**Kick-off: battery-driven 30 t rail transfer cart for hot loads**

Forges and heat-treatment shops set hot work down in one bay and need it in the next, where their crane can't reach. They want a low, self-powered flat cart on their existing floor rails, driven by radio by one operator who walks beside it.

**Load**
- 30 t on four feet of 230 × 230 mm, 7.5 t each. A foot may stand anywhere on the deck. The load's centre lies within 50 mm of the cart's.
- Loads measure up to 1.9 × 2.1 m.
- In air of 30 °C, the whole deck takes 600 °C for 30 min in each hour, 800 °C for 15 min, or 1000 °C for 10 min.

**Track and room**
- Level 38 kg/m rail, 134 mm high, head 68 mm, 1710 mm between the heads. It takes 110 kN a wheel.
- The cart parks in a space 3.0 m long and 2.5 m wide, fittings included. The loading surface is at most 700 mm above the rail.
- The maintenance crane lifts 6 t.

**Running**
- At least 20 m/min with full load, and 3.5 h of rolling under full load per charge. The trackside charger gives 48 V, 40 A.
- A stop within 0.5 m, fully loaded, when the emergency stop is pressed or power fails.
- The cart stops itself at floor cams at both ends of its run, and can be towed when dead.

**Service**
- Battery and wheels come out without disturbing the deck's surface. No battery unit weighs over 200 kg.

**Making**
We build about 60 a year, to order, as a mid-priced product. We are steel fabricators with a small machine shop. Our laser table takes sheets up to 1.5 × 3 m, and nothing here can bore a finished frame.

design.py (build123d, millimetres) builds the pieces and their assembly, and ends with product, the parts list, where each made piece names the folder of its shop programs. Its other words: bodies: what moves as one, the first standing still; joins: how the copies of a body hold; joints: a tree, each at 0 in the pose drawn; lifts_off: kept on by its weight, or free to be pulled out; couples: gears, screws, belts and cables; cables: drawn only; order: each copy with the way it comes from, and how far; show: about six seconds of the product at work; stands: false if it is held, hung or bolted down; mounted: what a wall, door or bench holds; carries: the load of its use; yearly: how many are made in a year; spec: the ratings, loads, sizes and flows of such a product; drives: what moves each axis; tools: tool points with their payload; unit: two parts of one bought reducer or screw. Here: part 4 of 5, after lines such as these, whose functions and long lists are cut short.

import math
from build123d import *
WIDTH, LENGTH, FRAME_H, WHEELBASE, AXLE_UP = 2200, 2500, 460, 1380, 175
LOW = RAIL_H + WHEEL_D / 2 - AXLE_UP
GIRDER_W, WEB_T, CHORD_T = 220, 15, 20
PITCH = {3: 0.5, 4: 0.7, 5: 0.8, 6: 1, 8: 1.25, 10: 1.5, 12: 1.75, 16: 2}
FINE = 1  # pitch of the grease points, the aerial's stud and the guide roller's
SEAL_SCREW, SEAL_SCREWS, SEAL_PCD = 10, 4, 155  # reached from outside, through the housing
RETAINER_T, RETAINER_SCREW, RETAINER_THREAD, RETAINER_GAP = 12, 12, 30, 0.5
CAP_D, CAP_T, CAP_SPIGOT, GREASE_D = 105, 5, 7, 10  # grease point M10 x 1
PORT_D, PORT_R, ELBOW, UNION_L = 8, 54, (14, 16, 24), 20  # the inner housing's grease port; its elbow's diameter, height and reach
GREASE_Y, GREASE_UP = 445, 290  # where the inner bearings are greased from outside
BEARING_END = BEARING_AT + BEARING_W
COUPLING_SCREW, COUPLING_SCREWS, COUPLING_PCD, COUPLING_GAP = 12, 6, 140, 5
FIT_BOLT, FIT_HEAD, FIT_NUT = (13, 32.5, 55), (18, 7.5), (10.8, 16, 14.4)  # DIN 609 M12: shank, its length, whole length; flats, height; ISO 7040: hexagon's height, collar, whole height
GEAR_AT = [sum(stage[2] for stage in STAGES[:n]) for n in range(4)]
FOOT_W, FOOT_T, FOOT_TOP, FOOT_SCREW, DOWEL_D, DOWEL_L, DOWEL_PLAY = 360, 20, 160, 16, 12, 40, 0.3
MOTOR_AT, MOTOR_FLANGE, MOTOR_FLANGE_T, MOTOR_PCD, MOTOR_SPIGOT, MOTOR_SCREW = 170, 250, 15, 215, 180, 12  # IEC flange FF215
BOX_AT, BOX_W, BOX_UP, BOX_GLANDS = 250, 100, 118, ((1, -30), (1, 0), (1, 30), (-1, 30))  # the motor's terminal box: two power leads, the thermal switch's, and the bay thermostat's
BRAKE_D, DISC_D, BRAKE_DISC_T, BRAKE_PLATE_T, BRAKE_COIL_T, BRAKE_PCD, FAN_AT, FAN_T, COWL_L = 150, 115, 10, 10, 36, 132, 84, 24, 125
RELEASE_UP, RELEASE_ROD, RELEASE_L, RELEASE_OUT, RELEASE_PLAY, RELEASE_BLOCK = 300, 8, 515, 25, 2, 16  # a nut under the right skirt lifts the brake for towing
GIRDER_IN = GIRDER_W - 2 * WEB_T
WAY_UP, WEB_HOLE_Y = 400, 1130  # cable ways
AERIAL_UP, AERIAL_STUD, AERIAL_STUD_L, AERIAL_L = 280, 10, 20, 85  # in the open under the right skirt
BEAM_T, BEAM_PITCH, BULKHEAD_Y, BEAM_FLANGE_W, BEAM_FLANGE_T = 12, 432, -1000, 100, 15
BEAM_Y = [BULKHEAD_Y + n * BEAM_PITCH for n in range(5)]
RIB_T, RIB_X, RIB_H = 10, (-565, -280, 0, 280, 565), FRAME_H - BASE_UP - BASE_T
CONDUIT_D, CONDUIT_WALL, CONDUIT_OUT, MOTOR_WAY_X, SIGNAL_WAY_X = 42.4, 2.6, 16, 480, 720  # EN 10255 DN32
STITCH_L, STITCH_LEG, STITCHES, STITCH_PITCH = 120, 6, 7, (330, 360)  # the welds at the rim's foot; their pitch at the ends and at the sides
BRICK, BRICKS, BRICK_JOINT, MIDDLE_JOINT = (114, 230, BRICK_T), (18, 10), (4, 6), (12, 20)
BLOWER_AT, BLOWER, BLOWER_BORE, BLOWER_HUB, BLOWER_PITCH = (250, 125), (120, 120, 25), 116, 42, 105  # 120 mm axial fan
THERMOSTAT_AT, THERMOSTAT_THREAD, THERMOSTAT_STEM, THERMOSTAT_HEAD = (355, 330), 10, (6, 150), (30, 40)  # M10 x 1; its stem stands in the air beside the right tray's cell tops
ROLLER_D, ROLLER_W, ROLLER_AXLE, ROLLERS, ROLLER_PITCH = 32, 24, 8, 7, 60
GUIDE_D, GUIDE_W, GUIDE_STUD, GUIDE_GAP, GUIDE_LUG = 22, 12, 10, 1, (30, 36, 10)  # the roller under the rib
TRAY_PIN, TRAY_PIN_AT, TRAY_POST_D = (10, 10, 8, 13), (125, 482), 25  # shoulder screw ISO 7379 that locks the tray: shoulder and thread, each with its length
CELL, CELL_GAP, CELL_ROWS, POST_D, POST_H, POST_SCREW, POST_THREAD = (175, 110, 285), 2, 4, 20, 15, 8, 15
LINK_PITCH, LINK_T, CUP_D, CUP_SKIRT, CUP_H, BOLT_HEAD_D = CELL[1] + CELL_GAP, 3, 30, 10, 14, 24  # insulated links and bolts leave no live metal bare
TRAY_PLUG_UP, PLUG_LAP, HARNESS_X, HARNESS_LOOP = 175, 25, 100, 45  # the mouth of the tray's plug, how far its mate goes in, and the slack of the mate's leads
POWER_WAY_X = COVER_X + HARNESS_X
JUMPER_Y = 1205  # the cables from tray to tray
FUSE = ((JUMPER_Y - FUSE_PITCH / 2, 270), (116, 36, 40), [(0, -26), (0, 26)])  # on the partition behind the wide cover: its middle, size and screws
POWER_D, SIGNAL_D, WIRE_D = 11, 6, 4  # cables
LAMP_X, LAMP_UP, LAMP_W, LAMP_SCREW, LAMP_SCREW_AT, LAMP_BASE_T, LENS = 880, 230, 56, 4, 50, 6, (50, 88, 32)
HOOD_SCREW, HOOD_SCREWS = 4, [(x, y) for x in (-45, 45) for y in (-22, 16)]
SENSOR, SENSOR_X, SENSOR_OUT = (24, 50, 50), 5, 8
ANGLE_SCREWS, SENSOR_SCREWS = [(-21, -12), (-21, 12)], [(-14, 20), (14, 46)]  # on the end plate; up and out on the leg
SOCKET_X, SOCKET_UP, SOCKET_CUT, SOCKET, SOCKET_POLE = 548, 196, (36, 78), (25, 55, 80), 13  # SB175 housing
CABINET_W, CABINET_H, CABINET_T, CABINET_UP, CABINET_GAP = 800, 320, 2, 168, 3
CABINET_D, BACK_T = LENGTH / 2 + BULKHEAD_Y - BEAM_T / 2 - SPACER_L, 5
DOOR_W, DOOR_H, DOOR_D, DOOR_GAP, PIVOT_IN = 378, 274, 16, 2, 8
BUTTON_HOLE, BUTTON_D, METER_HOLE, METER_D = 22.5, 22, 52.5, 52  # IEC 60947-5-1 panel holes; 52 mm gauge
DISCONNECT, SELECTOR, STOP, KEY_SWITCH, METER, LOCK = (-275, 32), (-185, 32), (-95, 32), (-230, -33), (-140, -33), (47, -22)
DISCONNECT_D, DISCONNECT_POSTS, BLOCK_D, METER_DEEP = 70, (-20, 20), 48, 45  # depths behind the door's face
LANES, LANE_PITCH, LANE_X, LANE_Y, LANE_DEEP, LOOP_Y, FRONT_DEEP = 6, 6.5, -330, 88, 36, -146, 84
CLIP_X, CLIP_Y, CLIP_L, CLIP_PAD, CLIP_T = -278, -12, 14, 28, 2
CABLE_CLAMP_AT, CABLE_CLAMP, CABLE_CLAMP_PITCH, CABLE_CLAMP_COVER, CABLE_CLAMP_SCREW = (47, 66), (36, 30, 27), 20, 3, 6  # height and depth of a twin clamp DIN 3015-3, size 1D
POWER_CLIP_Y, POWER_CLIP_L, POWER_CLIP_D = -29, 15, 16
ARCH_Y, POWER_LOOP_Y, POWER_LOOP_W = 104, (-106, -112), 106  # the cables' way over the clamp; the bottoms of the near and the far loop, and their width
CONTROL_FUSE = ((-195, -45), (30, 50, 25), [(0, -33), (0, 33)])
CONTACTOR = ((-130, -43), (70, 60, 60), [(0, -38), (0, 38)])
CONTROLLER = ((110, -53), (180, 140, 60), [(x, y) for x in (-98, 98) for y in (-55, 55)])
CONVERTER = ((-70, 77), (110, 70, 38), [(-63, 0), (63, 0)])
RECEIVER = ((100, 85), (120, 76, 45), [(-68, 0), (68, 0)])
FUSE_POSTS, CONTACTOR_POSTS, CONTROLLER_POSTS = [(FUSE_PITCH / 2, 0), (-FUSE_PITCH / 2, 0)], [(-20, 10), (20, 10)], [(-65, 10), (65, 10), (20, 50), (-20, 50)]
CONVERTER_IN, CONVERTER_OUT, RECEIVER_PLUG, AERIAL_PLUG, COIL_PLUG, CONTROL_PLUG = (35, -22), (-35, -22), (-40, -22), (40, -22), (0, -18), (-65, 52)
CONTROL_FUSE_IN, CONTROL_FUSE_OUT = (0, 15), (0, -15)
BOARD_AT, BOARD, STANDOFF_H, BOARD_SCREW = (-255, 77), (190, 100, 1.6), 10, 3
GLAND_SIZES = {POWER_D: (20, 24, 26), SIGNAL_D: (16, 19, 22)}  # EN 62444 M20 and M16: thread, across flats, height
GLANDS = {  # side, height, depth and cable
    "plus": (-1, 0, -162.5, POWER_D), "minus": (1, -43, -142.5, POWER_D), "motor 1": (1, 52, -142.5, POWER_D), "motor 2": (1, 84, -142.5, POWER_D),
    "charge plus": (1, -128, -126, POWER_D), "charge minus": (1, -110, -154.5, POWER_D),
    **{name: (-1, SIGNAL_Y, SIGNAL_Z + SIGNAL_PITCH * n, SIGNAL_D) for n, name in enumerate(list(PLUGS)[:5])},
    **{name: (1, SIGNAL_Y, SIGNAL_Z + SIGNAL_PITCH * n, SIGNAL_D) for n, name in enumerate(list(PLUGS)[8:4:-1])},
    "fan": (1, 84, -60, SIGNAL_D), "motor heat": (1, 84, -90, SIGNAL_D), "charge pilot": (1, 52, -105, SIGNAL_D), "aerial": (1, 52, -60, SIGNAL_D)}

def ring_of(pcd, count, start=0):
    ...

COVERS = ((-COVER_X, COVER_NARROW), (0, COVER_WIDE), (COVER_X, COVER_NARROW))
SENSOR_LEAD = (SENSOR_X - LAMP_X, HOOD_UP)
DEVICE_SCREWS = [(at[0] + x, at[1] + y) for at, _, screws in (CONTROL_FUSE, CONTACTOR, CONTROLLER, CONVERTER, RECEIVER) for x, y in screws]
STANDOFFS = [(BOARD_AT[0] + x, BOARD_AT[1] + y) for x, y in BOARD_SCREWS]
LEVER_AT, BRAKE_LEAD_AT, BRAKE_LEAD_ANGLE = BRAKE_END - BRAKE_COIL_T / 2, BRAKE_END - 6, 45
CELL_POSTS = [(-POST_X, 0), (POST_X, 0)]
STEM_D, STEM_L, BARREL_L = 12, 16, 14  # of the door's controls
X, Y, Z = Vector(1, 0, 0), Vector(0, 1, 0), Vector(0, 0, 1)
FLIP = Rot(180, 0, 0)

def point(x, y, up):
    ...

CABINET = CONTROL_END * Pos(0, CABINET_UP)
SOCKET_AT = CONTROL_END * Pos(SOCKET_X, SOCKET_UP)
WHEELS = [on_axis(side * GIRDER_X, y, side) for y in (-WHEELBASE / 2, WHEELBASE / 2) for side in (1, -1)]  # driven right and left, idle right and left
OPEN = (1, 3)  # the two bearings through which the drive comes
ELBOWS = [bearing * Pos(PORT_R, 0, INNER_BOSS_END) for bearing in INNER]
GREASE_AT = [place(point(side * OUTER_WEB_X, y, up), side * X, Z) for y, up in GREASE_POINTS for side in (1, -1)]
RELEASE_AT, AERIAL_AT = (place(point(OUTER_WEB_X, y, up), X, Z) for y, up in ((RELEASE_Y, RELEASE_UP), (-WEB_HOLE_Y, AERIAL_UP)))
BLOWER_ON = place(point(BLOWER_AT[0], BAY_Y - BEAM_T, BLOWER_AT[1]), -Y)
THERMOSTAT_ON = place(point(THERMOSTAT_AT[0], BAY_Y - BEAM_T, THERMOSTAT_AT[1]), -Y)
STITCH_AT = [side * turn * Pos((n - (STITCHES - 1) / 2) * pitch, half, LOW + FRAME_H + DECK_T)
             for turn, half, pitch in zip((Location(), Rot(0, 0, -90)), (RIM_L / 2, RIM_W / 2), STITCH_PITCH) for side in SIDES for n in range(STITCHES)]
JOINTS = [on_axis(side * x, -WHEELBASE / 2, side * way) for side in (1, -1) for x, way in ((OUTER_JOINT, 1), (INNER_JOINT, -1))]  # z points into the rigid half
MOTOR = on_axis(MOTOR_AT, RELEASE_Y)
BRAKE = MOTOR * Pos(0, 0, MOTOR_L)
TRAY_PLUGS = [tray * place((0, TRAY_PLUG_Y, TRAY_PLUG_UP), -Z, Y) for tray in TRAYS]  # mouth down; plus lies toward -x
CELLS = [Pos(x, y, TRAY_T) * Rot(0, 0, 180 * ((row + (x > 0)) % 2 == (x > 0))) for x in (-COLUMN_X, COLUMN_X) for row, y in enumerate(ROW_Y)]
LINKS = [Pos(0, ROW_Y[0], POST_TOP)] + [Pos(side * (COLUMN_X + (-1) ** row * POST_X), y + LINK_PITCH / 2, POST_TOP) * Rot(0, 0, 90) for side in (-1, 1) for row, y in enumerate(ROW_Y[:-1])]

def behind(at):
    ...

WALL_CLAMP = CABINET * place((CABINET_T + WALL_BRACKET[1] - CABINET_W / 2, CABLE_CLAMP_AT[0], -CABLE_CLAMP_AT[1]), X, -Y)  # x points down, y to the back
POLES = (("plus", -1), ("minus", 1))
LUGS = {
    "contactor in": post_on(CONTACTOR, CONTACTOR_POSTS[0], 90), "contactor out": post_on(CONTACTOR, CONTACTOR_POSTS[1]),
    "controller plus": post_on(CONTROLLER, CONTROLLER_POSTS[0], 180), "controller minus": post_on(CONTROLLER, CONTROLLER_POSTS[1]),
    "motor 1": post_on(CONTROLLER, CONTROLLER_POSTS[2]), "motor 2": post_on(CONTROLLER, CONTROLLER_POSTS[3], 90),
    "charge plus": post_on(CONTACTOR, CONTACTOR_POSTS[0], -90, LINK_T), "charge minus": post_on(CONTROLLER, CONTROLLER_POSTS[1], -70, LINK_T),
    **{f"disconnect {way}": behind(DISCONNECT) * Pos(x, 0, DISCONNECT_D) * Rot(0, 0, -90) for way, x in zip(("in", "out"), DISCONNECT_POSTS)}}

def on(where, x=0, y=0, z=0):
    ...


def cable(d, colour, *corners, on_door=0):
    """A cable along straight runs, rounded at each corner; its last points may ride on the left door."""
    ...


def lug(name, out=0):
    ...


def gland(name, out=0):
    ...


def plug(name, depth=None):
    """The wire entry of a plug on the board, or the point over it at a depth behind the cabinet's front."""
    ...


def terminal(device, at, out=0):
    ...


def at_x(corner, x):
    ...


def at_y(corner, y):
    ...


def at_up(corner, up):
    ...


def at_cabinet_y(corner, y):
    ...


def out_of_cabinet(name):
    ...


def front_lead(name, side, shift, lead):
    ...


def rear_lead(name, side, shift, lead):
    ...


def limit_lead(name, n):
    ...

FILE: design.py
def tray_lead(n, pole, side):
    """From a tray's end cell to its plug."""
    name, entry = f"tray {n} {pole}", on(TRAY_PLUGS[n - 1], 0, side * SOCKET_POLE, -SOCKET[2])
    return cable(POWER_D, "red" if pole == "plus" else "black", lug(name), Vector(entry.X, entry.Y, lug(name).Z), entry)


def harness(n, pole):
    """From the mate of a tray's plug, in a slack loop, up to the height of the cable ways. Unplugged, it is tucked up beside the rib."""
    side = dict(POLES)[pole]
    entry = on(TRAY_PLUGS[n - 1], 0, side * SOCKET_POLE, SOCKET[2] - PLUG_LAP)
    low, x = entry - Z * HARNESS_LOOP, COVERS[n - 1][0] + side * HARNESS_X
    return [entry, low, at_x(low, x), point(x, JUMPER_Y, WAY_UP)]


def battery_lead(pole, n, colour, *inside, on_door=0):
    x = (n - 2) * POWER_WAY_X
    turn = at_x(gland(pole), x)
    return cable(POWER_D, colour, *harness(n, pole), point(x, 0, WAY_UP), at_up(turn, WAY_UP), turn, gland(pole), *inside, on_door=on_door)


def drive_lead(name, x, up, *beyond):
    """A signal lead through the motor's conduit."""
    turn = at_x(gland(name), MOTOR_WAY_X + x)
    return cable(SIGNAL_D, "grey", *out_of_cabinet(name), turn, at_up(turn, WAY_UP + up), point(turn.X, BEAM_Y[1] + CONDUIT_OUT + 45, WAY_UP + up), *beyond)


def motor_box(n, out=0):
    side, z = BOX_GLANDS[n]
    return on(MOTOR, BOX_UP, side * (BOX_W / 2 + 20 + out), BOX_AT + z)


def grease_pipe(elbow, nipple):
    """A steel pipe"""
    start, end = on(elbow, ELBOW[2], 0, ELBOW[1] / 2), on(nipple, z=-WEB_T - UNION_L)
    return cable(SIGNAL_D, "zinc steel", start, at_up(start, GREASE_UP), at_x(end, start.X), end)


def motor_lead(n, x, up):
    name = f"motor {n + 1}"
    turn = at_x(gland(name), MOTOR_WAY_X + x)
    clear = BEAM_Y[1] + CONDUIT_OUT + 45
    return cable(POWER_D, "orange", lug(name), lug(name, 47), gland(name, -70), gland(name), turn, at_up(turn, up), point(turn.X, clear, up), motor_box(1 - n, 45), motor_box(1 - n))


def charge_lead(name, colour, pole):
    socket = on(SOCKET_AT, 0, pole * SOCKET_POLE, -SOCKET[2])
    _, y, z, _ = GLANDS[name]
    lane = lug(name, (lug(name).Z - LOW - CABINET_UP - y) / (lug(name).Z - lug(name, 1).Z))
    shift = [] if abs(lane.Y - gland(name).Y) < 1 else [at_x(lane, 250), at_x(gland(name), 340)]
    turn = at_x(gland(name), socket.X)
    return cable(POWER_D, colour, lug(name), lane, *shift, gland(name), turn, at_y(socket, turn.Y), socket)


def bridge(d, colour, a, b, depth):
    """From one terminal on the back panel to another, over the units between."""
    y = -LENGTH / 2 - depth
    return cable(d, colour, a, at_y(a, y), at_y(b, y), b)


def door_lead(d, colour, start, end, lane, depth):
    """From the back panel down into a slack loop beside the hinge, then up through the door's two clips to its control. Only the loop flexes as the door opens."""
    aside = (lane - (LANES - 1) / 2) * LANE_PITCH
    x, y = LANE_X + aside, LANE_Y - aside
    back = at_y(start, -LENGTH / 2 + depth)
    along_floor = [on(CABINET, start.X, LOOP_Y, -depth)] if start.X > CLIP_X else []
    loop = [on(CABINET, x, LOOP_Y, -deep) for deep in (depth, LANE_DEEP)]
    clipped = [on(CABINET, *at, -LANE_DEEP) for at in ((x, CLIP_Y), (x, y), (CLIP_X, y), (end.X, y))]
    over = on(CABINET, end.X, y, -FRONT_DEEP)
    return cable(d, colour, start, back, *along_floor, *loop, *clipped, over, at_y(end, over.Y), end, on_door=11)


def hinge_loop(name, lane):
    """Over to the wall's clamp, down through it into a hanging loop, and up through the door's clip to the disconnect. Only the loop flexes as the door opens."""
    bottom = POWER_LOOP_Y[lane > 0]  # all between clamp and clip hangs free; its lower part is drawn as riding on the door
    clamped, below = (on(WALL_CLAMP, x, lane * CABLE_CLAMP_PITCH / 2, CABLE_CLAMP[2] / 2) for x in (0, CABLE_CLAMP[1]))
    rise = at_cabinet_y(lug(name), bottom)
    fall = rise + (at_cabinet_y(clamped, bottom) - rise).normalized() * POWER_LOOP_W
    return at_cabinet_y(clamped, ARCH_Y), clamped, below, fall, rise, at_cabinet_y(rise, POWER_CLIP_Y), lug(name)


PLUS_RISE = at_x(gland("plus"), on(WALL_CLAMP, z=CABLE_CLAMP[2] / 2).X)
BRAKE_LEAD = [on(BRAKE * Rot(0, 0, BRAKE_LEAD_ANGLE), BRAKE_D / 2 + out, 0, BRAKE_LEAD_AT) for out in (120, 0)]
FAN_LEAD = on(BLOWER_ON, BLOWER[0] / 2, 0, BLOWER[2] / 2)
FAN_DROP = point(MOTOR_WAY_X + 8, BEAM_Y[2] - 40, WAY_UP + 8)  # from here the lead is tied along the beams' hand holes
THERMOSTAT_LEAD = [on(THERMOSTAT_ON, z=THERMOSTAT_HEAD[1] + out) for out in (50, 0)]
BESIDE_FAN_LEAD = at_up(FAN_DROP, BLOWER_AT[1]) - X * (SIGNAL_D + 1)
PILOT_LEAD, AERIAL_LEAD = on(SOCKET_AT, z=-SOCKET[2]), on(AERIAL_AT, z=-AERIAL_STUD_L)
LIVE_POST, MINUS_POST = (on(LUGS[name], -6, 0, LINK_T + 5.3) for name in ("charge plus", "charge minus"))

# Supply rails
#   48 V, 160 A fuse between the first two trays: 24 cells, a plug on each tray, disconnect, contactor, controller, motor (85 A); 35 mm2.
#     The controller is set to 170 A, the reducer's peak torque, and to ramps of 1.5 s.
#     The motor's thermal switch and the battery bay's thermostat lie in series, joined in the motor's terminal box: either stops it.
#   48 V, 40 A: charge socket to the battery's side of the contactor and to minus; 35 mm2 and 175 A, so the main fuse guards it. The charger stands by the track.
#   48 V, 10 A fuse at the contactor's post: converter, charge meter, and through the key's first pole the controller's key input; 1.5 mm2.
#     From that input the controller charges its capacitors before it closes the contactor, and finds a welded one.
#   24 V, 4 A fuse: converter to the interlock board, which feeds all that follows, each by a lead and plug of its own.
# Neither pole is tied to the frame. All leads are fine-stranded, in silicone rubber for 180 C. The cores of a signal lead are drawn as one cable
# The battery's fan (0.5 A) runs whenever the disconnect is on, so there is no charging without it. The conduits are stopped with putty against the gas
# The key's second pole, the emergency stop, K1 (opened by the charger's plug, through the pilot contacts) and the radio's stop relay lie in series
# with the coils of contactor (0.5 A) and brake (1.7 A): each of them cuts both at once.
# The radio asks for a direction through the limit switch and obstacle sensor of that end. When the request goes, the controller ramps the motor down,
# then drops brake and contactor by their minus leads, as it does on any fault of its own. K2 cuts their plus 2 to 3 s after the request, whatever the controller does.
# K2 also lights the four lamps. The selector sets the slow speed. The operator carries the transmitter, or a pendant that takes the radio's plug
cables = [
    *(tray_lead(n, pole, side) for n in (1, 2, 3) for pole, side in POLES),
    battery_lead("plus", 1, "red", PLUS_RISE, at_cabinet_y(PLUS_RISE, ARCH_Y), *hinge_loop("disconnect in", 1), on_door=6),
    battery_lead("minus", 3, "black", lug("controller minus")),
    cable(POWER_D, "black", *harness(1, "minus"), at_up(lug("fuse in"), WAY_UP), lug("fuse in")),
    cable(POWER_D, "black", *harness(2, "plus"), at_up(lug("fuse out"), WAY_UP), lug("fuse out")),
    cable(POWER_D, "black", *harness(2, "minus"), *reversed(harness(3, "plus"))),
    cable(POWER_D, "red", lug("contactor in"), at_cabinet_y(lug("contactor in"), ARCH_Y), *hinge_loop("disconnect out", -1), on_door=6),
    cable(POWER_D, "red", lug("contactor out"), lug("controller plus")),
    motor_lead(0, 7, WAY_UP - 5),
    motor_lead(1, -7, WAY_UP - 5),
    charge_lead("charge plus", "red", -1),
    charge_lead("charge minus", "black", 1),
    cable(SIGNAL_D, "grey", *out_of_cabinet("charge pilot"), gland("charge pilot", 50), at_y(PILOT_LEAD, gland("charge pilot").Y), PILOT_LEAD),
    drive_lead("brake", 0, 11, *BRAKE_LEAD),
    drive_lead("motor heat", -8, 8, motor_box(2, 45), motor_box(2)),
    drive_lead("fan", 8, 8, FAN_DROP, at_up(FAN_DROP, BLOWER_AT[1]), at_x(FAN_LEAD, FAN_DROP.X), FAN_LEAD),
    cable(SIGNAL_D, "black", terminal(RECEIVER, AERIAL_PLUG), at_y(terminal(RECEIVER, AERIAL_PLUG), gland("aerial").Y), gland("aerial", -50), gland("aerial"), gland("aerial", 50),
          point(SIGNAL_WAY_X - 60, -WEB_HOLE_Y - 9, WAY_UP), point(AERIAL_LEAD.X - 40, -WEB_HOLE_Y - 9, WAY_UP), AERIAL_LEAD - X * 40, AERIAL_LEAD),
    front_lead("front left lamp", -1, 8, (-LAMP_X, LAMP_UP)),
    front_lead("front sensor", -1, -8, SENSOR_LEAD),
    front_lead("front right lamp", 1, 0, (LAMP_X, LAMP_UP)),
    rear_lead("rear left lamp", -1, 0, (LAMP_X, LAMP_UP)),
    rear_lead("rear right lamp", 1, 6, (-LAMP_X, LAMP_UP)),
    rear_lead("rear sensor", 1, -6, SENSOR_LEAD),
    limit_lead("front limit", 0),
    limit_lead("rear limit", 1),
    bridge(SIGNAL_D, "grey", plug("supply"), terminal(CONVERTER, CONVERTER_OUT), -153),
    bridge(SIGNAL_D, "grey", plug("radio"), terminal(RECEIVER, RECEIVER_PLUG), -93),
    bridge(SIGNAL_D, "grey", plug("controller"), terminal(CONTROLLER, CONTROL_PLUG), -103),
    bridge(SIGNAL_D, "grey", plug("contactor"), terminal(CONTACTOR, COIL_PLUG), -113),
    bridge(WIRE_D, "blue", MINUS_POST, terminal(CONVERTER, CONVERTER_IN), -117),
    door_lead(SIGNAL_D, "grey", plug("selector"), on(behind(SELECTOR), z=BLOCK_D), 0, 135),
    door_lead(SIGNAL_D, "grey", plug("stop"), on(behind(STOP), z=BLOCK_D), 1, 135),
    door_lead(SIGNAL_D, "grey", plug("key"), on(behind(KEY_SWITCH), 8, 0, BLOCK_D), 2, 135),
    bridge(WIRE_D, "red", LIVE_POST, terminal(CONTROL_FUSE, CONTROL_FUSE_IN), -120),
    bridge(WIRE_D, "red", terminal(CONTROL_FUSE, CONTROL_FUSE_OUT) + X * 8, terminal(CONVERTER, CONVERTER_IN) - X * 8, -127),
    door_lead(WIRE_D, "red", terminal(CONTROL_FUSE, CONTROL_FUSE_OUT), on(behind(KEY_SWITCH), -2, -10, BLOCK_D), 3, 160),
    door_lead(WIRE_D, "red", terminal(CONTROLLER, CONTROL_PLUG) - X * 8, on(behind(KEY_SWITCH), -10, 10, BLOCK_D), 5, 120),
    door_lead(WIRE_D, "grey", terminal(CONVERTER, CONVERTER_IN) + X * 8, on(behind(METER), z=METER_DEEP), 4, 127),
    cable(SIGNAL_D, "grey", motor_box(3), at_y(motor_box(3), FAN_DROP.Y), BESIDE_FAN_LEAD, at_y(BESIDE_FAN_LEAD, THERMOSTAT_LEAD[0].Y), *THERMOSTAT_LEAD),
    *(grease_pipe(*ends) for ends in zip(ELBOWS, GREASE_AT))]


# ======== The product
def some(name, *numbers):
    return [f"{name}-{n}" for n in numbers]


def run(name, count, batch=1):
    """The copies of a piece that belong to one of its equal batches."""
    return some(name, *range((batch - 1) * count + 1, batch * count + 1))


def made(name, material, finish, **more):
    return {name: {"folder": name.lower().replace(" ", "_"), "material": material, "finish": finish, **more}}


def unit(sold_as, *parts):
    """The parts of a bought unit: name, material, finish, grams, and threads if it has any."""
    return {name: {"bought": sold_as, "material": material, "finish": finish, "grams": grams, **({"threads": threads} if threads else {})} for name, material, finish, grams, *threads in parts}


def thread(d, start, end, male=False, pitch=None):
    return {"male": male, "d": d, "pitch": pitch or PITCH[d], "from": list(start), "to": list(end)}


def post_threads(places, top):
    return [thread(POST_SCREW, (x, y, top), (x, y, top - POST_THREAD)) for x, y in places]


def control(sold_as, name, front, finish, grams, back, *more, d=BUTTON_D):
    collar = [] if front == "face" else [(f"{name} collar", "zinc", "chrome", 25, thread(d, (0, 0, 0), (0, 0, -BARREL_L), True, 1.5))]
    head = (f"{name} {front}", "PA6", finish, 20, *([] if collar else [thread(d, (0, 0, 0), (0, 0, -BARREL_L), True, 1.5)]))
    return unit(sold_as, *collar, head, (f"{name} {back}", "PA6", "dark grey plastic", grams, thread(d, (0, 0, CABINET_T), (0, 0, CABINET_T + 13), pitch=1.5), *more))


def put(copies, way=None, travel=None, **more):
    return {"put": [copies] if isinstance(copies, str) else copies, **({"from": list(way), "travel": travel} if travel else {}), **more}


def moved(copies, *moves):
    """A step whose way is several straight moves, from the piece's place outward."""
    return put(copies, path=[list(move) for move in moves])


def group(name, way, travel, *steps):
    return [{"group": name, "steps": list(steps)}, put(f"@{name}", way, travel)]


def joined(kind, firsts, seconds):
    return [[a, b, kind] for a in ([firsts] if isinstance(firsts, str) else firsts) for b in ([seconds] if isinstance(seconds, str) else seconds)]


def paired(kind, firsts, seconds):
    return [[a, b, kind] for a, b in zip(firsts, seconds)]


S235, S355, DC01, C45, CRMO = "mild steel S235", "structural steel S355", "steel DC01", "steel C45", "alloy steel 42CrMo4"
YELLOW, BLACK, GREY, BLUE, GEAR_BLUE = "#f2c80f paint", "#1b1b1d paint", "#c3c5c6 paint", "#2f62c4 paint", "#2d6a92 paint"
pieces = {}
for name in ("Girder web", "Inner web", "Top chord", "Bottom chord", "Diaphragm", "Bulkhead", "Drive beam", "Cross beam", "Battery beam", "Beam flange", "Deck rib", "Bay rib", "Reducer base", "Lifting lug",
             "Partition", "Panel end plate", "Wide cover frame", "Narrow cover frame", "Towing eye"):
    pieces |= made(name, S355, YELLOW)
for name in ("Conduit", "Motor conduit", "Battery floor", "Tray post", "Heat shield", "Control end plate", "Wide cover", "Narrow cover", "Switch bracket", "Socket tab", "Skirt stay", "Skirt", "Drive guard"):
    pieces |= made(name, S235, YELLOW)
for name in ("Cabinet case", "Cabinet floor", "Cabinet front", "Door frame", "Left door", "Right door", "Door lip"):
    pieces |= made(name, DC01, GREY)
for name in ("Side rim", "End rim", "Tray", "Tray back", "Tray end", "Tray handle", "Guide lug", "Plug tab"):
    pieces |= made(name, S235, BLACK)
for entry in (("Deck plate", S355, BLACK), ("Drive shaft", CRMO, "ground steel"), ("Idle shaft", CRMO, "ground steel"), ("Seal sleeve", C45, "ground steel"), ("Drive sleeve", C45, "ground steel"),
              ("Bearing housing", "ductile iron", BLACK), ("Inner housing", "ductile iron", BLACK), ("Clamp plate", S355, BLACK), ("Seal cover", C45, "blackened steel"), ("Retainer", C45, "blackened steel"),
              ("Hub cap", S235, "#2f95dc paint"), ("Coupling hub", C45, "blackened steel"), ("Floating shaft", C45, "blackened steel"), ("Stop bar", S235, "zinc steel"),
              ("Cabinet strap", S235, GREY), ("Hinge bush", S235, GREY), ("Wall bracket", S235, GREY), ("Door bracket", S235, GREY),
              ("Back panel", "aluminium 5052-H32", "aluminium"), ("Sensor hood", S235, BLUE),
              ("Sensor angle", DC01, "zinc steel"), ("Interlock board", "FR4", "green plastic")):
    pieces |= made(*entry)
# Screws on shafts, housings, motor and reducer are class 10.9, and go in with threadlocker; cell and post bolts have a locking patch
for size, name in (("M12x45", "Housing screw"), ("M12x40", "Retainer screw"), ("M10x60", "Seal screw"), ("M10x70", "Inner seal screw")):
    pieces[name] = {"bought": f"ISO10642 {size}", "finish": "blackened steel"}
for size, names in {"ISO10642 M5x10": ("Cover screw", "Back screw"), "ISO4762 M12x35": ("Motor screw",), "ISO7040 M12": ("Coupling nut",), "ISO4017 M16x45": ("Foot bolt",), "ISO4017 M8x16": ("Post bolt",),
                    "ISO4762 M6x40": ("Cabinet screw",), "ISO7380 M6x12": ("Guard screw", "Track screw", "Clip screw with thread lock"), "ISO4762 M8x25": ("Stop screw",), "ISO4762 M5x40": ("Switch screw",),
                    "ISO4762 M6x35": ("Socket screw", "Plug screw", "Cable clamp screw"), "ISO4762 M4x35": ("Blower screw",),
                    "ISO7045 M4x10": ("Device screw", "Hood screw", "Angle screw", "Sensor screw"), "ISO7045 M4x16": ("Lamp screw", "Fuse screw"), "ISO7045 M3x6": ("Board screw",),
                    "ISO2338 12x40": ("Dowel",), "ISO2338 5x30": ("Hinge pin",), f"ROD M8x{RELEASE_L}": ("Release rod",), "ISO7089 M8": ("Release washer",), "ISO7040 M8": ("Release nut",)}.items():
    pieces |= {name: {"bought": size} for name in names}

for entry in (
        ("rail 38 kg/m, 4.5 m", ("Rail", "steel", "#6f5b4b paint", 174000)),
        ("fireclay split brick 230 x 114 x 32", ("Brick", "ceramic", "#ab8a72 stone", 1770)),
        ("refractory mortar, 60 kg", ("Mortar", "ceramic", "#937569 stone", 57000)),
        ("structural calcium silicate board, 20 + 15 mm, for 1000 C, 750 kg/m3, 0.12 W/m K, 7 MPa", ("Insulation", "ceramic", "white felt", 135000)),
        ("self-adhesive insulating mat 180 x 440 x 15, ceramic fibre in aluminium foil", ("Shield liner", "ceramic", "aluminium", 170)),
        ("self-adhesive insulating mat 180 x 780 x 15, ceramic fibre in aluminium foil", ("Roof liner", "ceramic", "aluminium", 300)),
        ("round spacer 12 x 15 for M6, unthreaded, plain steel", ("Cabinet spacer", S235, YELLOW, 9)),
        ("ceramic fibre expansion strip 6 x 34, 2382 long", ("Side strip", "ceramic", "#937569 stone", 155)),
        ("ceramic fibre expansion strip 6 x 34, 2144 long", ("End strip", "ceramic", "#937569 stone", 140)),
        ("MAG welding wire G3Si1, laid as a fillet 6 x 120 and painted with the frame", ("Rim weld", S235, BLACK, 25)),
        ("single-flange crane wheel 450 x 110, cast steel ZG55, tread 320 to 380 HB, bore 85 H7 with keyway", ("Wheel", "cast steel", BLACK, 92000)),
        ("slotted spring pin ISO 8752 16 x 26, heavy duty, 171 kN", ("Housing pin", "spring steel", "blackened steel", 24)),
        ("spherical roller bearing 22215, 75 x 130 x 31", ("Bearing outer ring", "bearing steel 100Cr6", "ground steel", 650), ("Bearing inner ring", "bearing steel 100Cr6", "ground steel", 1050)),
        ("rotary shaft seal 100 x 120 x 12, type A, fkm", ("Wheel seal", "rubber FKM", "black rubber", 95)),
        ("rotary shaft seal 75 x 90 x 8, type A, fkm", ("Drive seal", "rubber FKM", "black rubber", 35)),
        ("sealing end cap 90 x 8, rubber on steel", ("End cap", "rubber NBR", "black rubber", 60)),
        ("banjo elbow M8 x 1 for 6 mm grease pipe", ("Grease elbow", "steel", "zinc steel", 25, thread(PORT_D, (0, 0, 0), (0, 0, -PORT_D), True, FINE))),
        ("straight union M10 x 1 for 6 mm grease pipe", ("Grease union", "steel", "zinc steel", 22, thread(GREASE_D, (0, 0, 0), (0, 0, -6), True, FINE))),
        ("flush grease nipple DIN 3405 A, M10 x 1", ("Grease nipple", "steel", "zinc steel", 6, thread(GREASE_D, (0, 0, 0), (0, 0, -7), True, FINE))),
        ("parallel key DIN6885 A 22 x 14 x 80", ("Wheel key", C45, "steel", 180)),
        ("parallel key DIN6885 A 18 x 11 x 70", ("Coupling key", C45, "steel", 103)),
        ("parallel key DIN6885 A 8 x 7 x 50", ("Motor key", C45, "steel", 21)),
        ("gear coupling, flexible half, bore 65, 4000 N m", ("Geared half", "steel", "blackened steel", 4900)),
        ("hexagon fit bolt DIN 609 M12 x 55, shank 13 k6, 8.8", ("Coupling screw", "steel", "blackened steel", 70, thread(COUPLING_SCREW, (0, 0, -FIT_BOLT[1]), (0, 0, -FIT_BOLT[2]), True))),
        ("three-stage helical gearbox (reducer), 92.7 to 1, 3600 N m peak, double output shaft 65",
         ("Reducer case", "cast iron", GEAR_BLUE, 125000, *(thread(MOTOR_SCREW, (GEAR_AT[3] + x, y, MOTOR_AT), (GEAR_AT[3] + x, y, MOTOR_AT - FOOT_T)) for x, y in ring_of(MOTOR_PCD, 4, 45))),
         ("Reducer output", "steel", "steel", 46000), ("Reducer third shaft", "steel", "steel", 18500), ("Reducer second shaft", "steel", "steel", 7900), ("Reducer input", "steel", "steel", 1800)),
        ("permanent-magnet DC traction motor 48 V 3.5 kW 1500 rpm, flange FF215, with thermal switch, and spring-applied brake 36 N m 24 V 40 W with hand release",
         ("Motor stator", "steel", GEAR_BLUE, 36000), ("Motor rotor", "steel", "copper", 16000), ("Brake disc", "steel", "dark grey paint", 700), ("Brake plate", "steel", "steel", 1200),
         ("Brake coil", "steel", "zinc steel", 4300), ("Motor fan", "PA6-GF30", "black plastic", 160), ("Fan cowl", "steel", GEAR_BLUE, 1000),
         ("Release lever", "steel", "zinc steel", 180, thread(RELEASE_ROD, (RELEASE_UP - AXLE_UP, 0, RELEASE_BLOCK / 2), (RELEASE_UP - AXLE_UP, 0, -RELEASE_BLOCK / 2)))),
        ("lead-acid traction cell 2 V 250 Ah, valve-regulated", ("Cell", "PP", "dark grey plastic", 16500, *post_threads(CELL_POSTS, CELL[2] + POST_H))),
        ("flexible insulated cell connector 35 mm2, 112 between centres", ("Cell link", "copper", "black rubber", 75)),
        ("insulated battery ring terminal 35 mm2, M8", ("Battery lug", "copper", "black rubber", 35)),
        *(("battery pole bolt M8 x 16 with insulated head", (name, "steel", "black plastic", 18, thread(POST_SCREW, (0, 0, 0), (0, 0, -2 * POST_SCREW), True))) for name in ("Cell bolt", "Fuse bolt")),
        ("two-pole battery connector SB175, 175 A, a mated pair", ("Tray plug", "PC", "#2f62c4 plastic", 160), ("Harness plug", "PC", "#2f62c4 plastic", 160)),
        ("roller track 396 long with side guide, 7 steel rollers 32 x 24 on ball bearings, 150 kg each", ("Roller track", "steel", "zinc steel", 1180), ("Track roller", "steel", "zinc steel", 130)),
        ("stud-type track roller 22 x 12, M10 x 1", ("Guide roller", "steel", "steel", 42, thread(GUIDE_STUD, (0, 0, 0), (0, 0, -GUIDE_LUG[2]), True, FINE))),
        ("hexagon socket shoulder screw 10 x 10, M8, ISO 7379, 12.9", ("Tray screw", "steel", "blackened steel", 20, thread(TRAY_PIN[2], (0, 0, 0), (0, 0, -TRAY_PIN[3]), True))),
        ("brushless axial fan 120 x 120 x 25, 24 V 12 W, 225 m3/h", ("Blower frame", "PBT-GF30", "black plastic", 100), ("Blower rotor", "PBT-GF30", "dark grey plastic", 70)),
        ("screw-in stem thermostat M10 x 1, stem 6 x 150, 1 NC 2 A, opens at 45 C",
         ("Bay thermostat", "brass", "brass", 130, thread(THERMOSTAT_THREAD, (0, 0, 0), (0, 0, -BEAM_T), True, FINE))),
        ("stub aerial 433 MHz, stud M10 x 1", ("Aerial", "TPE", "black rubber", 30, thread(AERIAL_STUD, (0, 0, 0), (0, 0, -AERIAL_STUD_L), True, FINE))),
        ("self-adhesive door profile 12 x 20, EPDM sponge on a hollow PVC foot, as a closed frame", ("Door edging", "PVC", "black plastic", 110), ("Door gasket", "foam", "black rubber", 25)),
        ("ring terminal, cable lug DIN 46235, 35 mm2, M8", ("Cable lug", "copper", "tin", 30)),
        ("quarter-turn flush cabinet lock with cam", ("Lock body", "zinc", "chrome", 90, thread(BUTTON_D, (0, 0, 0), (0, 0, -DOOR_D), True, 1.5)), ("Lock barrel", "zinc", "dark grey paint", 30),
         ("Lock nut", "steel", "zinc steel", 10, thread(BUTTON_D, (0, 0, 0), (0, 0, -5), pitch=1.5)), ("Lock cam", "steel", "zinc steel", 17)),
        ("ANL fuse 160 A 80 V in its covered holder", ("Main fuse", "bakelite", "black plastic", 220, *post_threads(FUSE_POSTS, FUSE[1][2] + POST_H))),
        ("blade fuse 10 A 80 V in its holder", ("Control fuse", "PA6", "black plastic", 30)),
        ("DC contactor 200 A, coil 24 V 12 W", ("Contactor", "bakelite", "black plastic", 700, *post_threads(CONTACTOR_POSTS, CONTACTOR[1][2] + POST_H))),
        ("programmable four-quadrant controller for permanent-magnet motors, 48 V 200 A, with key input, precharge, and drivers for contactor and brake", ("Motor controller", "aluminium", "dark grey paint", 2400, *post_threads(CONTROLLER_POSTS, CONTROLLER[1][2] + POST_H))),
        ("DC-DC converter 48 V to 24 V, 150 W, fused", ("Converter", "aluminium", "aluminium", 450)),
        ("radio remote control receiver 24 V, with aerial socket, monitored stop relay 8 A and two direction relays", ("Radio receiver", "ABS", "#e8b50c plastic", 400)),
        ("hexagon standoff M3 x 10, male and female", ("Standoff", "brass", "brass", 2, thread(BOARD_SCREW, (0, 0, 0), (0, 0, 0.5 - BACK_T), True), thread(BOARD_SCREW, (0, 0, STANDOFF_H), (0, 0, STANDOFF_H - 7)))),
        *((f"plug-in terminal block 5.08, {poles} poles, 12 A, with header", (f"{word}-pole plug", "PA6", "green plastic", 2 * poles)) for poles, word in ((2, "Two"), (3, "Three"), (5, "Five"), (8, "Eight"))),
        *((f"cable gland M{size[0]} with lock nut", (f"{word} gland", "PA6", "black plastic", 12, thread(size[0], (0, 0, 0), (0, 0, -9), True, 1.5)),
           (f"{word} gland nut", "PA6", "black plastic", 2, thread(size[0], (0, 0, 0), (0, 0, -5), pitch=1.5))) for word, size in zip(("Power", "Signal"), GLAND_SIZES.values())),
        ("push-in end bush for DN32 conduit", ("Conduit bush", "rubber", "black rubber", 5)),
        ("self-adhesive stand-off cable clip with sprung keeper, for a flat bundle 39 x 6", ("Lead clip", "PA6", "white plastic", 7)),
        ("twin cable clamp DIN 3015-3, size 1D, for 2 x 11, with cover plate", ("Cable clamp", "PP", "green plastic", 40)),
        ("rubber-lined double cable clip for 2 x 11, 40 between centres", ("Cable clip", "steel", "zinc steel", 20)),
        ("rubber grommet 12 x 7 for 10 mm plate", ("Grommet", "rubber", "black rubber", 2)),
        ("printed aluminium sign 260 x 140 x 1, self-adhesive", ("Sign", "aluminium", "#f4f4f0 paint", 98)),
        ("flashing LED warning lamp with sounder, 24 V 2 W", ("Lamp base", "ABS", "white plastic", 35), ("Lamp lens", "PC", "#b5121b plastic", 45)),
        ("photoelectric obstacle sensor 24 V, relay output, 2.5 m", ("Obstacle sensor", "ABS", "black plastic", 90, *(thread(HOOD_SCREW, (-SENSOR[0] / 2, y, z), (10 - SENSOR[0] / 2, y, z)) for y, z in SENSOR_SCREWS)),
         ("Sensor eye", "PC", "#ff2a1e plastic", 1)),
        ("roller lever limit switch EN 50041, 10 A, IP67", ("Limit switch", "zinc", "#4a4f55 paint", 260), ("Switch lever", "steel", "zinc steel", 25)),
        ("two-pole battery charging socket 175 A with two pilot contacts", ("Charge socket", "PC", "#a9adb3 plastic", 160))):
    pieces |= unit(*entry)
pieces |= control("mushroom battery disconnect switch 250 A", "Disconnect", "knob", "#c3161c plastic", 380, "switch", *post_threads([(x, 0) for x in DISCONNECT_POSTS], DISCONNECT_D))
pieces |= control("latching mushroom stop switch, red head 40, turn to release, 1 NC 10 A", "Stop button", "head", "#d8322e plastic", 30, "contacts")
pieces |= control("rotary speed switch, slow and fast, 1 NO 10 A", "Selector", "grip", "black plastic", 30, "contacts")
pieces |= control("ignition key switch, off and on, 2 NO 10 A", "Key switch", "key", "black plastic", 30, "contacts")
pieces |= control("battery charge meter 48 V, 52 mm", "Charge meter", "face", "black plastic", 60, "back", d=METER_D)

INNER_WEBS, BEAMS = run("Inner web", 2), ["Bulkhead-1", "Drive beam-1", *run("Cross beam", 2), "Battery beam-1"]
DECKS, END_PLATES, SHAFTS = run("Deck plate", 2), ["Control end plate-1", "Panel end plate-1"], run("Drive shaft", 2) + run("Idle shaft", 2)
FRAMES, COVER_COPIES = (["Narrow cover frame-1", "Wide cover frame-1", "Narrow cover frame-2"], ["Narrow cover-1", "Wide cover-1", "Narrow cover-2"])
BRICK_COPIES, STRIPS = run("Brick", BRICKS[0] * BRICKS[1]), run("Side strip", 2) + run("End strip", 2)
PLUG_COPIES = run("Two-pole plug", 15) + run("Three-pole plug", 2) + ["Five-pole plug-1", "Eight-pole plug-1"]
DEVICES = ["Control fuse-1", "Contactor-1", "Motor controller-1", "Converter-1", "Radio receiver-1"]
REDUCER_PARTS = ["Reducer case-1", "Reducer output-1", "Reducer third shaft-1", "Reducer second shaft-1", "Reducer input-1"]
MOTOR_PARTS = ["Motor stator-1", "Motor rotor-1", "Brake disc-1", "Brake plate-1", "Brake coil-1", "Release lever-1", "Motor fan-1", "Fan cowl-1"]
DOOR_FRONTS = [[f"{name} collar-1", f"{name} {front}-1"] for name, front in (("Disconnect", "knob"), ("Stop button", "head"), ("Selector", "grip"), ("Key switch", "key"))] + [["Charge meter face-1"]]
DOOR_BACKS = ["Disconnect switch-1", "Stop button contacts-1", "Selector contacts-1", "Key switch contacts-1", "Charge meter back-1"]
SHUT_NUMBER = {b: n for n, b in enumerate((b for b in range(1, 9) if b - 1 not in OPEN), 1)}


def side_of(wheel):
    return X if wheel % 2 else -X


def housing_of(b):
    return f"Bearing housing-{(b + 1) // 2}" if b % 2 else f"Inner housing-{b // 2}"


def web_of(b):
    return f"{'Girder' if b % 2 else 'Inner'} web-{(b - 1) // 2 % 2 + 1}"


def wheel_body(k):
    bearings = (2 * k - 1, 2 * k)
    kept = [SHUT_NUMBER[b] for b in bearings if b in SHUT_NUMBER]
    return [f"Wheel-{k}", SHAFTS[k - 1], f"Wheel key-{k}", *some("Seal sleeve", *bearings),
            *some("Bearing inner ring", *bearings), *some("Retainer", *kept), *some("Retainer screw", *kept)]


# Welds are MAG fillets, but for the butt weld between the deck plates, the stitches along the rim, the tacks on the cabinet's spacers and the spots on the door lip.
joins = []
for g in (1, 2):
    outer, inner = f"Girder web-{g}", f"Inner web-{g}"
    joins += joined("weld", [outer, inner], [f"Top chord-{g}", f"Bottom chord-{g}", *run("Diaphragm", 6, g), *END_PLATES])
    joins += joined("weld", run("Lifting lug", 2, g) + run("Skirt stay", 3, g), [outer, f"Skirt-{g}"])
    joins += joined("weld", f"Deck plate-{g}", [outer, inner, f"Skirt-{g}", f"Side rim-{g}", *run("End rim", 2), *END_PLATES, *BEAMS, f"Partition-{3 - g}", "Bay rib-2", f"Bay rib-{5 - 2 * g}", *run("Heat shield", 3, 3 - g)])
    joins += joined("weld", f"Deck plate-{g}", [f"Deck rib-{n}" for n, x in enumerate(4 * RIB_X, 1) if x * side_of(g).X >= 0])
    joins += joined("weld", f"End rim-{g}", run("Rim weld", STITCHES, g)) + joined("weld", f"Side rim-{g}", run("Rim weld", STITCHES, g + 2))
    joins += joined("weld", f"Skirt-{g}", END_PLATES) + joined("weld", f"Side rim-{g}", run("End rim", 2))
joins += paired("weld", run("Rim weld", len(STITCH_AT)), [DECKS[at.position.X < 0] for at in STITCH_AT])
for bay in (1, 2, 3, 4):
    joins += joined("weld", run("Deck rib", len(RIB_X), bay), BEAMS[bay - 1:bay + 1])
joins += joined("weld", INNER_WEBS, [*BEAMS, "Battery floor-1", *run("Beam flange", 2)]) + paired("weld", run("Cross beam", 2), run("Beam flange", 2)) + joined("weld", *DECKS)
joins += joined("weld", "Reducer base-1", BEAMS[:3]) + joined("weld", run("Conduit", 4), [BEAMS[0], BEAMS[4]]) + joined("weld", "Motor conduit-1", BEAMS[:2]) + joined("weld", BEAMS[0], run("Cabinet spacer", 4))
joins += joined("weld", ["Battery floor-1", *run("Partition", 2), *run("Bay rib", 3)], [BEAMS[4], END_PLATES[1]]) + joined("weld", "Battery floor-1", run("Partition", 2) + run("Tray post", 3))
joins += joined("weld", run("Towing eye", 2), DECKS) + paired("weld", run("Towing eye", 2), END_PLATES) + paired("glue", run("Sign", 2), ["Right door-1", "Wide cover-1"])
joins += joined("weld", END_PLATES[1], FRAMES) + joined("weld", END_PLATES[0], [*run("Switch bracket", 2), "Socket tab-1"])
joins += joined("weld", ["Cabinet case-1", "Cabinet floor-1"], ["Cabinet front-1", "Door frame-1"]) + joined("weld", "Cabinet case-1", ["Cabinet floor-1", *run("Cabinet strap", 2), *some("Hinge bush", 2, 4)])
joins += joined("weld", "Cabinet floor-1", some("Hinge bush", 1, 3)) + joined("weld", "Left door-1", "Door lip-1") + paired("press", run("Hinge pin", 4), run("Hinge bush", 4))
joins += joined("weld", "Cabinet case-1", "Wall bracket-1") + joined("weld", "Left door-1", "Door bracket-1")
# The rubber bushes and the shaft seals are oversize as sold, and are drawn as they sit
joins += paired("press", run("Conduit bush", 16), 2 * [*run("Conduit", 4), "Motor conduit-1"] + 2 * INNER_WEBS + some("Partition", 2, 1))
joins += joined("glue", "Left door-1", run("Lead clip", 2)) + paired("glue", run("Heat shield", 6), run("Shield liner", 6)) + joined("glue", "Cabinet case-1", "Roof liner-1")
joins += joined("solder", "Interlock board-1", PLUG_COPIES) + joined("glue", "Door frame-1", run("Door edging", 2)) + paired("glue", run("Door edging", 2), run("Door gasket", 2))
joins += joined("glue", "Insulation-1", [*DECKS, "Mortar-1"]) + joined("glue", "Mortar-1", BRICK_COPIES + STRIPS)
for t in (1, 2, 3):
    joins += joined("weld", f"Tray-{t}", [f"Tray back-{t}", f"Tray end-{t}", f"Tray handle-{t}"]) + paired("weld", [f"Tray back-{t}", f"Tray end-{t}"], [f"Guide lug-{t}", f"Plug tab-{t}"])
    joins += joined("rests", run("Cell", len(CELLS), t), f"Tray-{t}") + joined("rests", f"Tray-{t}", run("Track roller", 2 * ROLLERS, t))
for k, shaft_name in enumerate(SHAFTS, 1):
    joins += joined("press", shaft_name, [f"Wheel-{k}", *run("Bearing inner ring", 2, k)])
for b in range(1, 9):
    joins += joined("press", run("Housing pin", 2, b), [housing_of(b), web_of(b)])
joins += paired("press", run("Wheel seal", 8), run("Seal cover", 8)) + paired("press", run("Drive seal", 2) + run("End cap", 2), run("Inner housing", 4))
joins += paired("press", run("Hub cap", 4), run("Bearing housing", 4))
joins += paired("press", run("Coupling hub", 4), ["Drive shaft-1", "Reducer output-1", "Drive shaft-2", "Reducer output-1"]) + paired("press", run("Geared half", 4), some("Floating shaft", 1, 1, 2, 2))
joins += joined("press", "Reducer base-1", run("Dowel", 2))


def girder_steps(g):
    out = side_of(g)
    return [put(f"Inner web-{g}"), put(run("Diaphragm", 6, g), out, 50), put(f"Top chord-{g}", Z, 50), put(f"Girder web-{g}", out, 100), put(f"Bottom chord-{g}", -Z, 50)]


def bearing_steps(b, way):
    """The bearing is pressed on by its inner ring, with its seal cover loose behind it."""
    return [put(f"Seal sleeve-{b}", way, 200), *group(f"seal cover {b}", way, 200, put(f"Seal cover-{b}"), put(f"Wheel seal-{b}", way, 25)), put([f"Bearing outer ring-{b}", f"Bearing inner ring-{b}"], way, 200)]


def retainer_steps(b, way):
    return [put(f"{name}-{SHUT_NUMBER[b]}", way, 50) for name in ("Retainer", "Retainer screw")]


def wheelset_steps(k):
    """On the bench, under a press: the shaft stands on its bare outer end while the coupling hub goes on."""
    out, driven = side_of(k), k < 3
    steps = [put(SHAFTS[k - 1]), put(f"Wheel key-{k}", Z, 20), put(f"Wheel-{k}", out, 180), *bearing_steps(2 * k - 1, out), *bearing_steps(2 * k, -out)]
    steps += [put(f"Drive sleeve-{k}", -out, 140)] if driven else retainer_steps(2 * k, -out)
    steps += [put(f"Inner housing-{k}", -out, 180), put(run("Inner seal screw", SEAL_SCREWS, k), -out, 80), put(f"Grease elbow-{k}", -out, 15)]
    steps += [put(f"Drive seal-{k}", -out, 130), put(f"Coupling key-{2 * k - 1}", Z, 20), put(f"Coupling hub-{2 * k - 1}", -out, 90)] if driven else [put(f"End cap-{k - 2}", -out, 20)]
    return steps + retainer_steps(2 * k - 1, out)


def wheel_steps(k):
    """The wheelset rises into the girder a little inboard, and slides out until its inner housing meets the web."""
    out, outer, inner = side_of(k), 2 * k - 1, 2 * k
    aside = BEARING_END + RETAINER_T - GIRDER_IN / 2 + 2
    turn = {"at": list(WHEELS[k - 1].position), "axis": list(X), "angle": 180}
    inboard = (-out * (190 if k < 3 else 80), -Z * 380)
    return [moved(f"Grease union-{k}", -out * 12, -Z * 320), {"group": f"wheelset {k}", "steps": wheelset_steps(k)}, moved(f"@wheelset {k}", -out * aside, -Z * 450),
            put(f"Bearing housing-{k}", out, 70), put(run("Seal screw", SEAL_SCREWS, k), out, 70), *(put(f"Clamp plate-{b}", -Z, 250, turn=turn) for b in (outer, inner)),
            put(run("Housing screw", 6, outer), out, 50), moved(run("Housing screw", 6, inner), *inboard), put(run("Housing pin", 2, outer), out, 35), moved(run("Housing pin", 2, inner), *inboard),
            put(f"Hub cap-{k}", out, 20), put(some("Grease nipple", k, k + 4), out, 15)]


def coupling_steps(j, way):
    """A coupling's bolts and nuts come in from both sides of the shaft."""
    sides = [1 if on(JOINTS[j - 1] * FLIP, *xy).Y > JOINTS[j - 1].position.Y - 1 else -1 for xy in ring_of(COUPLING_PCD, COUPLING_SCREWS)]
    return [moved([name for name, at in zip(run(piece, COUPLING_SCREWS, j), sides) if at == side], way * draw, Y * side * 120, -Z * 350)
            for piece, draw in (("Coupling screw", 60), ("Coupling nut", -22)) for side in (1, -1)]


def floating_steps(n):
    out = side_of(n)
    return [*group(f"floating shaft {n}", -Z, 300, put(f"Floating shaft-{n}"), put(run("Coupling key", 2, n + 2), Z, 20), put(f"Geared half-{2 * n - 1}", out, 90), put(f"Geared half-{2 * n}", -out, 90)),
            *coupling_steps(2 * n - 1, -out), *coupling_steps(2 * n, out)]


def tray_steps(t):
    """The tray is filled and wired on the bench, and rolled in from a pallet truck."""
    tracks = [step for n, side in ((2 * t - 1, X), (2 * t, -X)) for step in (
        moved([f"Roller track-{n}", *run("Track roller", ROLLERS, n)], Z * 60, -side * 20, Y * 430), moved(run("Track screw", 2, n), Z * 70, Y * 380))]
    shell = [put(f"Tray-{t}"), put([f"Tray back-{t}", f"Tray end-{t}"], Z, 210), put(f"Tray handle-{t}", Y, 20), put([f"Guide lug-{t}", f"Plug tab-{t}"], Y, 20)]
    cells = run("Cell", len(CELLS), t)
    return [*tracks, *group(f"tray {t}", Y, 530, *shell, put(f"Guide roller-{t}", X, 15), put(f"Tray plug-{t}", Z, 160), put(run("Plug screw", 2, t), Y, 40),
                            moved(cells[::CELL_ROWS], Y * 40, Z * 330), put([name for name in cells if name not in cells[::CELL_ROWS]], Z, 330),
                            put(run("Cell link", len(LINKS), t) + run("Battery lug", 2, t), Z, 30), put(run("Cell bolt", 2 * len(CELLS), t), Z, 35)),
            moved(f"Tray screw-{t}", Z * 30, Y * 60), put(f"Stop bar-{t}", Y, 160), moved(run("Stop screw", 2, t), -Z * 30, Y * 70), moved(f"Harness plug-{t}", -Z * 35, Y * 60)]


def fitting_steps(e, out, grommets):
    left = -X if out.Y < 0 else X
    return [put(grommets, out, 20), *(put([f"Lamp base-{n}", f"Lamp lens-{n}"], out, 20) for n in (2 * e - 1, 2 * e)), put(run("Lamp screw", 4, e), out, 20),
            *group(f"sensor {e}", out, 20, put([f"Obstacle sensor-{e}", f"Sensor eye-{e}"]), put(f"Sensor angle-{e}", left, 20), put(run("Sensor screw", 2, e), left, 15)),
            put(run("Angle screw", 2, e), out, 15), put(f"Sensor hood-{e}", out, 80), put(run("Hood screw", 4, e), out, 15)]


def gland_steps(side):
    kinds = [(word, [name for name in GLANDS if GLANDS[name][3] == d]) for word, d in (("Signal", SIGNAL_D), ("Power", POWER_D))]
    here = [(word, n) for word, names in kinds for n, name in enumerate(names, 1) if GLANDS[name][0] == side]
    return [put([f"{word} gland-{n}" for word, n in here], side * X, 15), put([f"{word} gland nut-{n}" for word, n in here], -side * X, 60)]


frame_steps = [
    {"group": "girder 1", "steps": girder_steps(1)}, put("@girder 1"), put(BEAMS, -X, 50), *group("girder 2", -X, 50, *girder_steps(2)),
    put(run("Deck rib", 4 * len(RIB_X)), Z, 140), put("Reducer base-1", -Z, 380), put(run("Beam flange", 2), -Z, 30), put(run("Cabinet spacer", 4), -Y, 20),
    put([*run("Conduit", 4), "Motor conduit-1"], -Y, 1800), *group("floor", Y, 520, put("Battery floor-1"), put(run("Tray post", 3), Z, 20)), put(run("Partition", 2), Y, 520),
    *group("panel end", Y, 30, put(END_PLATES[1]), put(FRAMES, -Y, 20)),
    *group("control end", -Y, 80, put(END_PLATES[0]), put(run("Switch bracket", 2), -Y, 20), put("Socket tab-1", Y, 20)),
    *(step for g in (1, 2) for step in (put(run("Lifting lug", 2, g) + run("Skirt stay", 3, g), side_of(g), 120), put(f"Skirt-{g}", side_of(g), 20))),
    *group("deck", Z, 100, put(DECKS[0]), put(DECKS[1], -X, 20), put(run("Bay rib", 3), -Z, 20), put(run("Heat shield", 6), -Z, 20)),
    put("Towing eye-1", -Y, 20), put("Towing eye-2", Y, 20),
    put(run("Side rim", 2), Z, 20), put(run("End rim", 2), Z, 80), put(run("Rim weld", 4 * STITCHES), Z, 80)]
cabinet_steps = [
    put("Cabinet case-1"), put("Cabinet floor-1", -Z, 20), put(run("Hinge bush", 4), -Y, 20), put("Cabinet front-1", -Y, 20), put("Door frame-1", Y, 240), put("Wall bracket-1", X, 20), put(run("Cabinet strap", 2), Y, 20),
    *gland_steps(-1), *gland_steps(1), put("Cable clamp-1", X, 20), put("Cable clamp screw-1", X, 40), put(run("Door edging", 2) + run("Door gasket", 2), -Y, 30),
    *group("left door", -Y, 100, put("Left door-1"), put("Door lip-1", Y, 20), put("Door bracket-1", Y, 20), put(run("Lead clip", 2), Y, 20), *(put(front, -Y, 20) for front in DOOR_FRONTS), put(DOOR_BACKS, Y, 20),
           put(some("Cable lug", 9, 10), Y, 15), put(some("Post bolt", 7, 8), Y, 20), put("Cable clip-1", Y, 20), put("Clip screw with thread lock-1", Y, 15)),
    *group("right door", -Y, 40, put("Right door-1"), put(["Lock body-1", "Lock barrel-1"], -Y, 30), put("Lock nut-1", Y, 30), put("Sign-1", -Y, 20)),
    put(some("Hinge pin", 1, 3), -Z, 35), put(some("Hinge pin", 2, 4), Z, 35), put("Lock cam-1", Y, 10),
    *group("back panel", Y, 120, put("Back panel-1"), put(DEVICES, -Y, 20), put(run("Device screw", len(DEVICE_SCREWS)), -Y, 15), put(run("Standoff", len(STANDOFFS)), -Y, 10),
           *group("board", -Y, 15, put("Interlock board-1"), put(PLUG_COPIES, -Y, 10)), put(run("Board screw", len(STANDOFFS)), -Y, 10),
           put(run("Cable lug", 6), -Y, 15), put(some("Cable lug", 7, 8), -Y, 15), put(run("Post bolt", 6), -Y, 20)),
    put(run("Back screw", 4), Y, 15), put("Roof liner-1", Z, 20)]  # the back panel is bedded in sealant
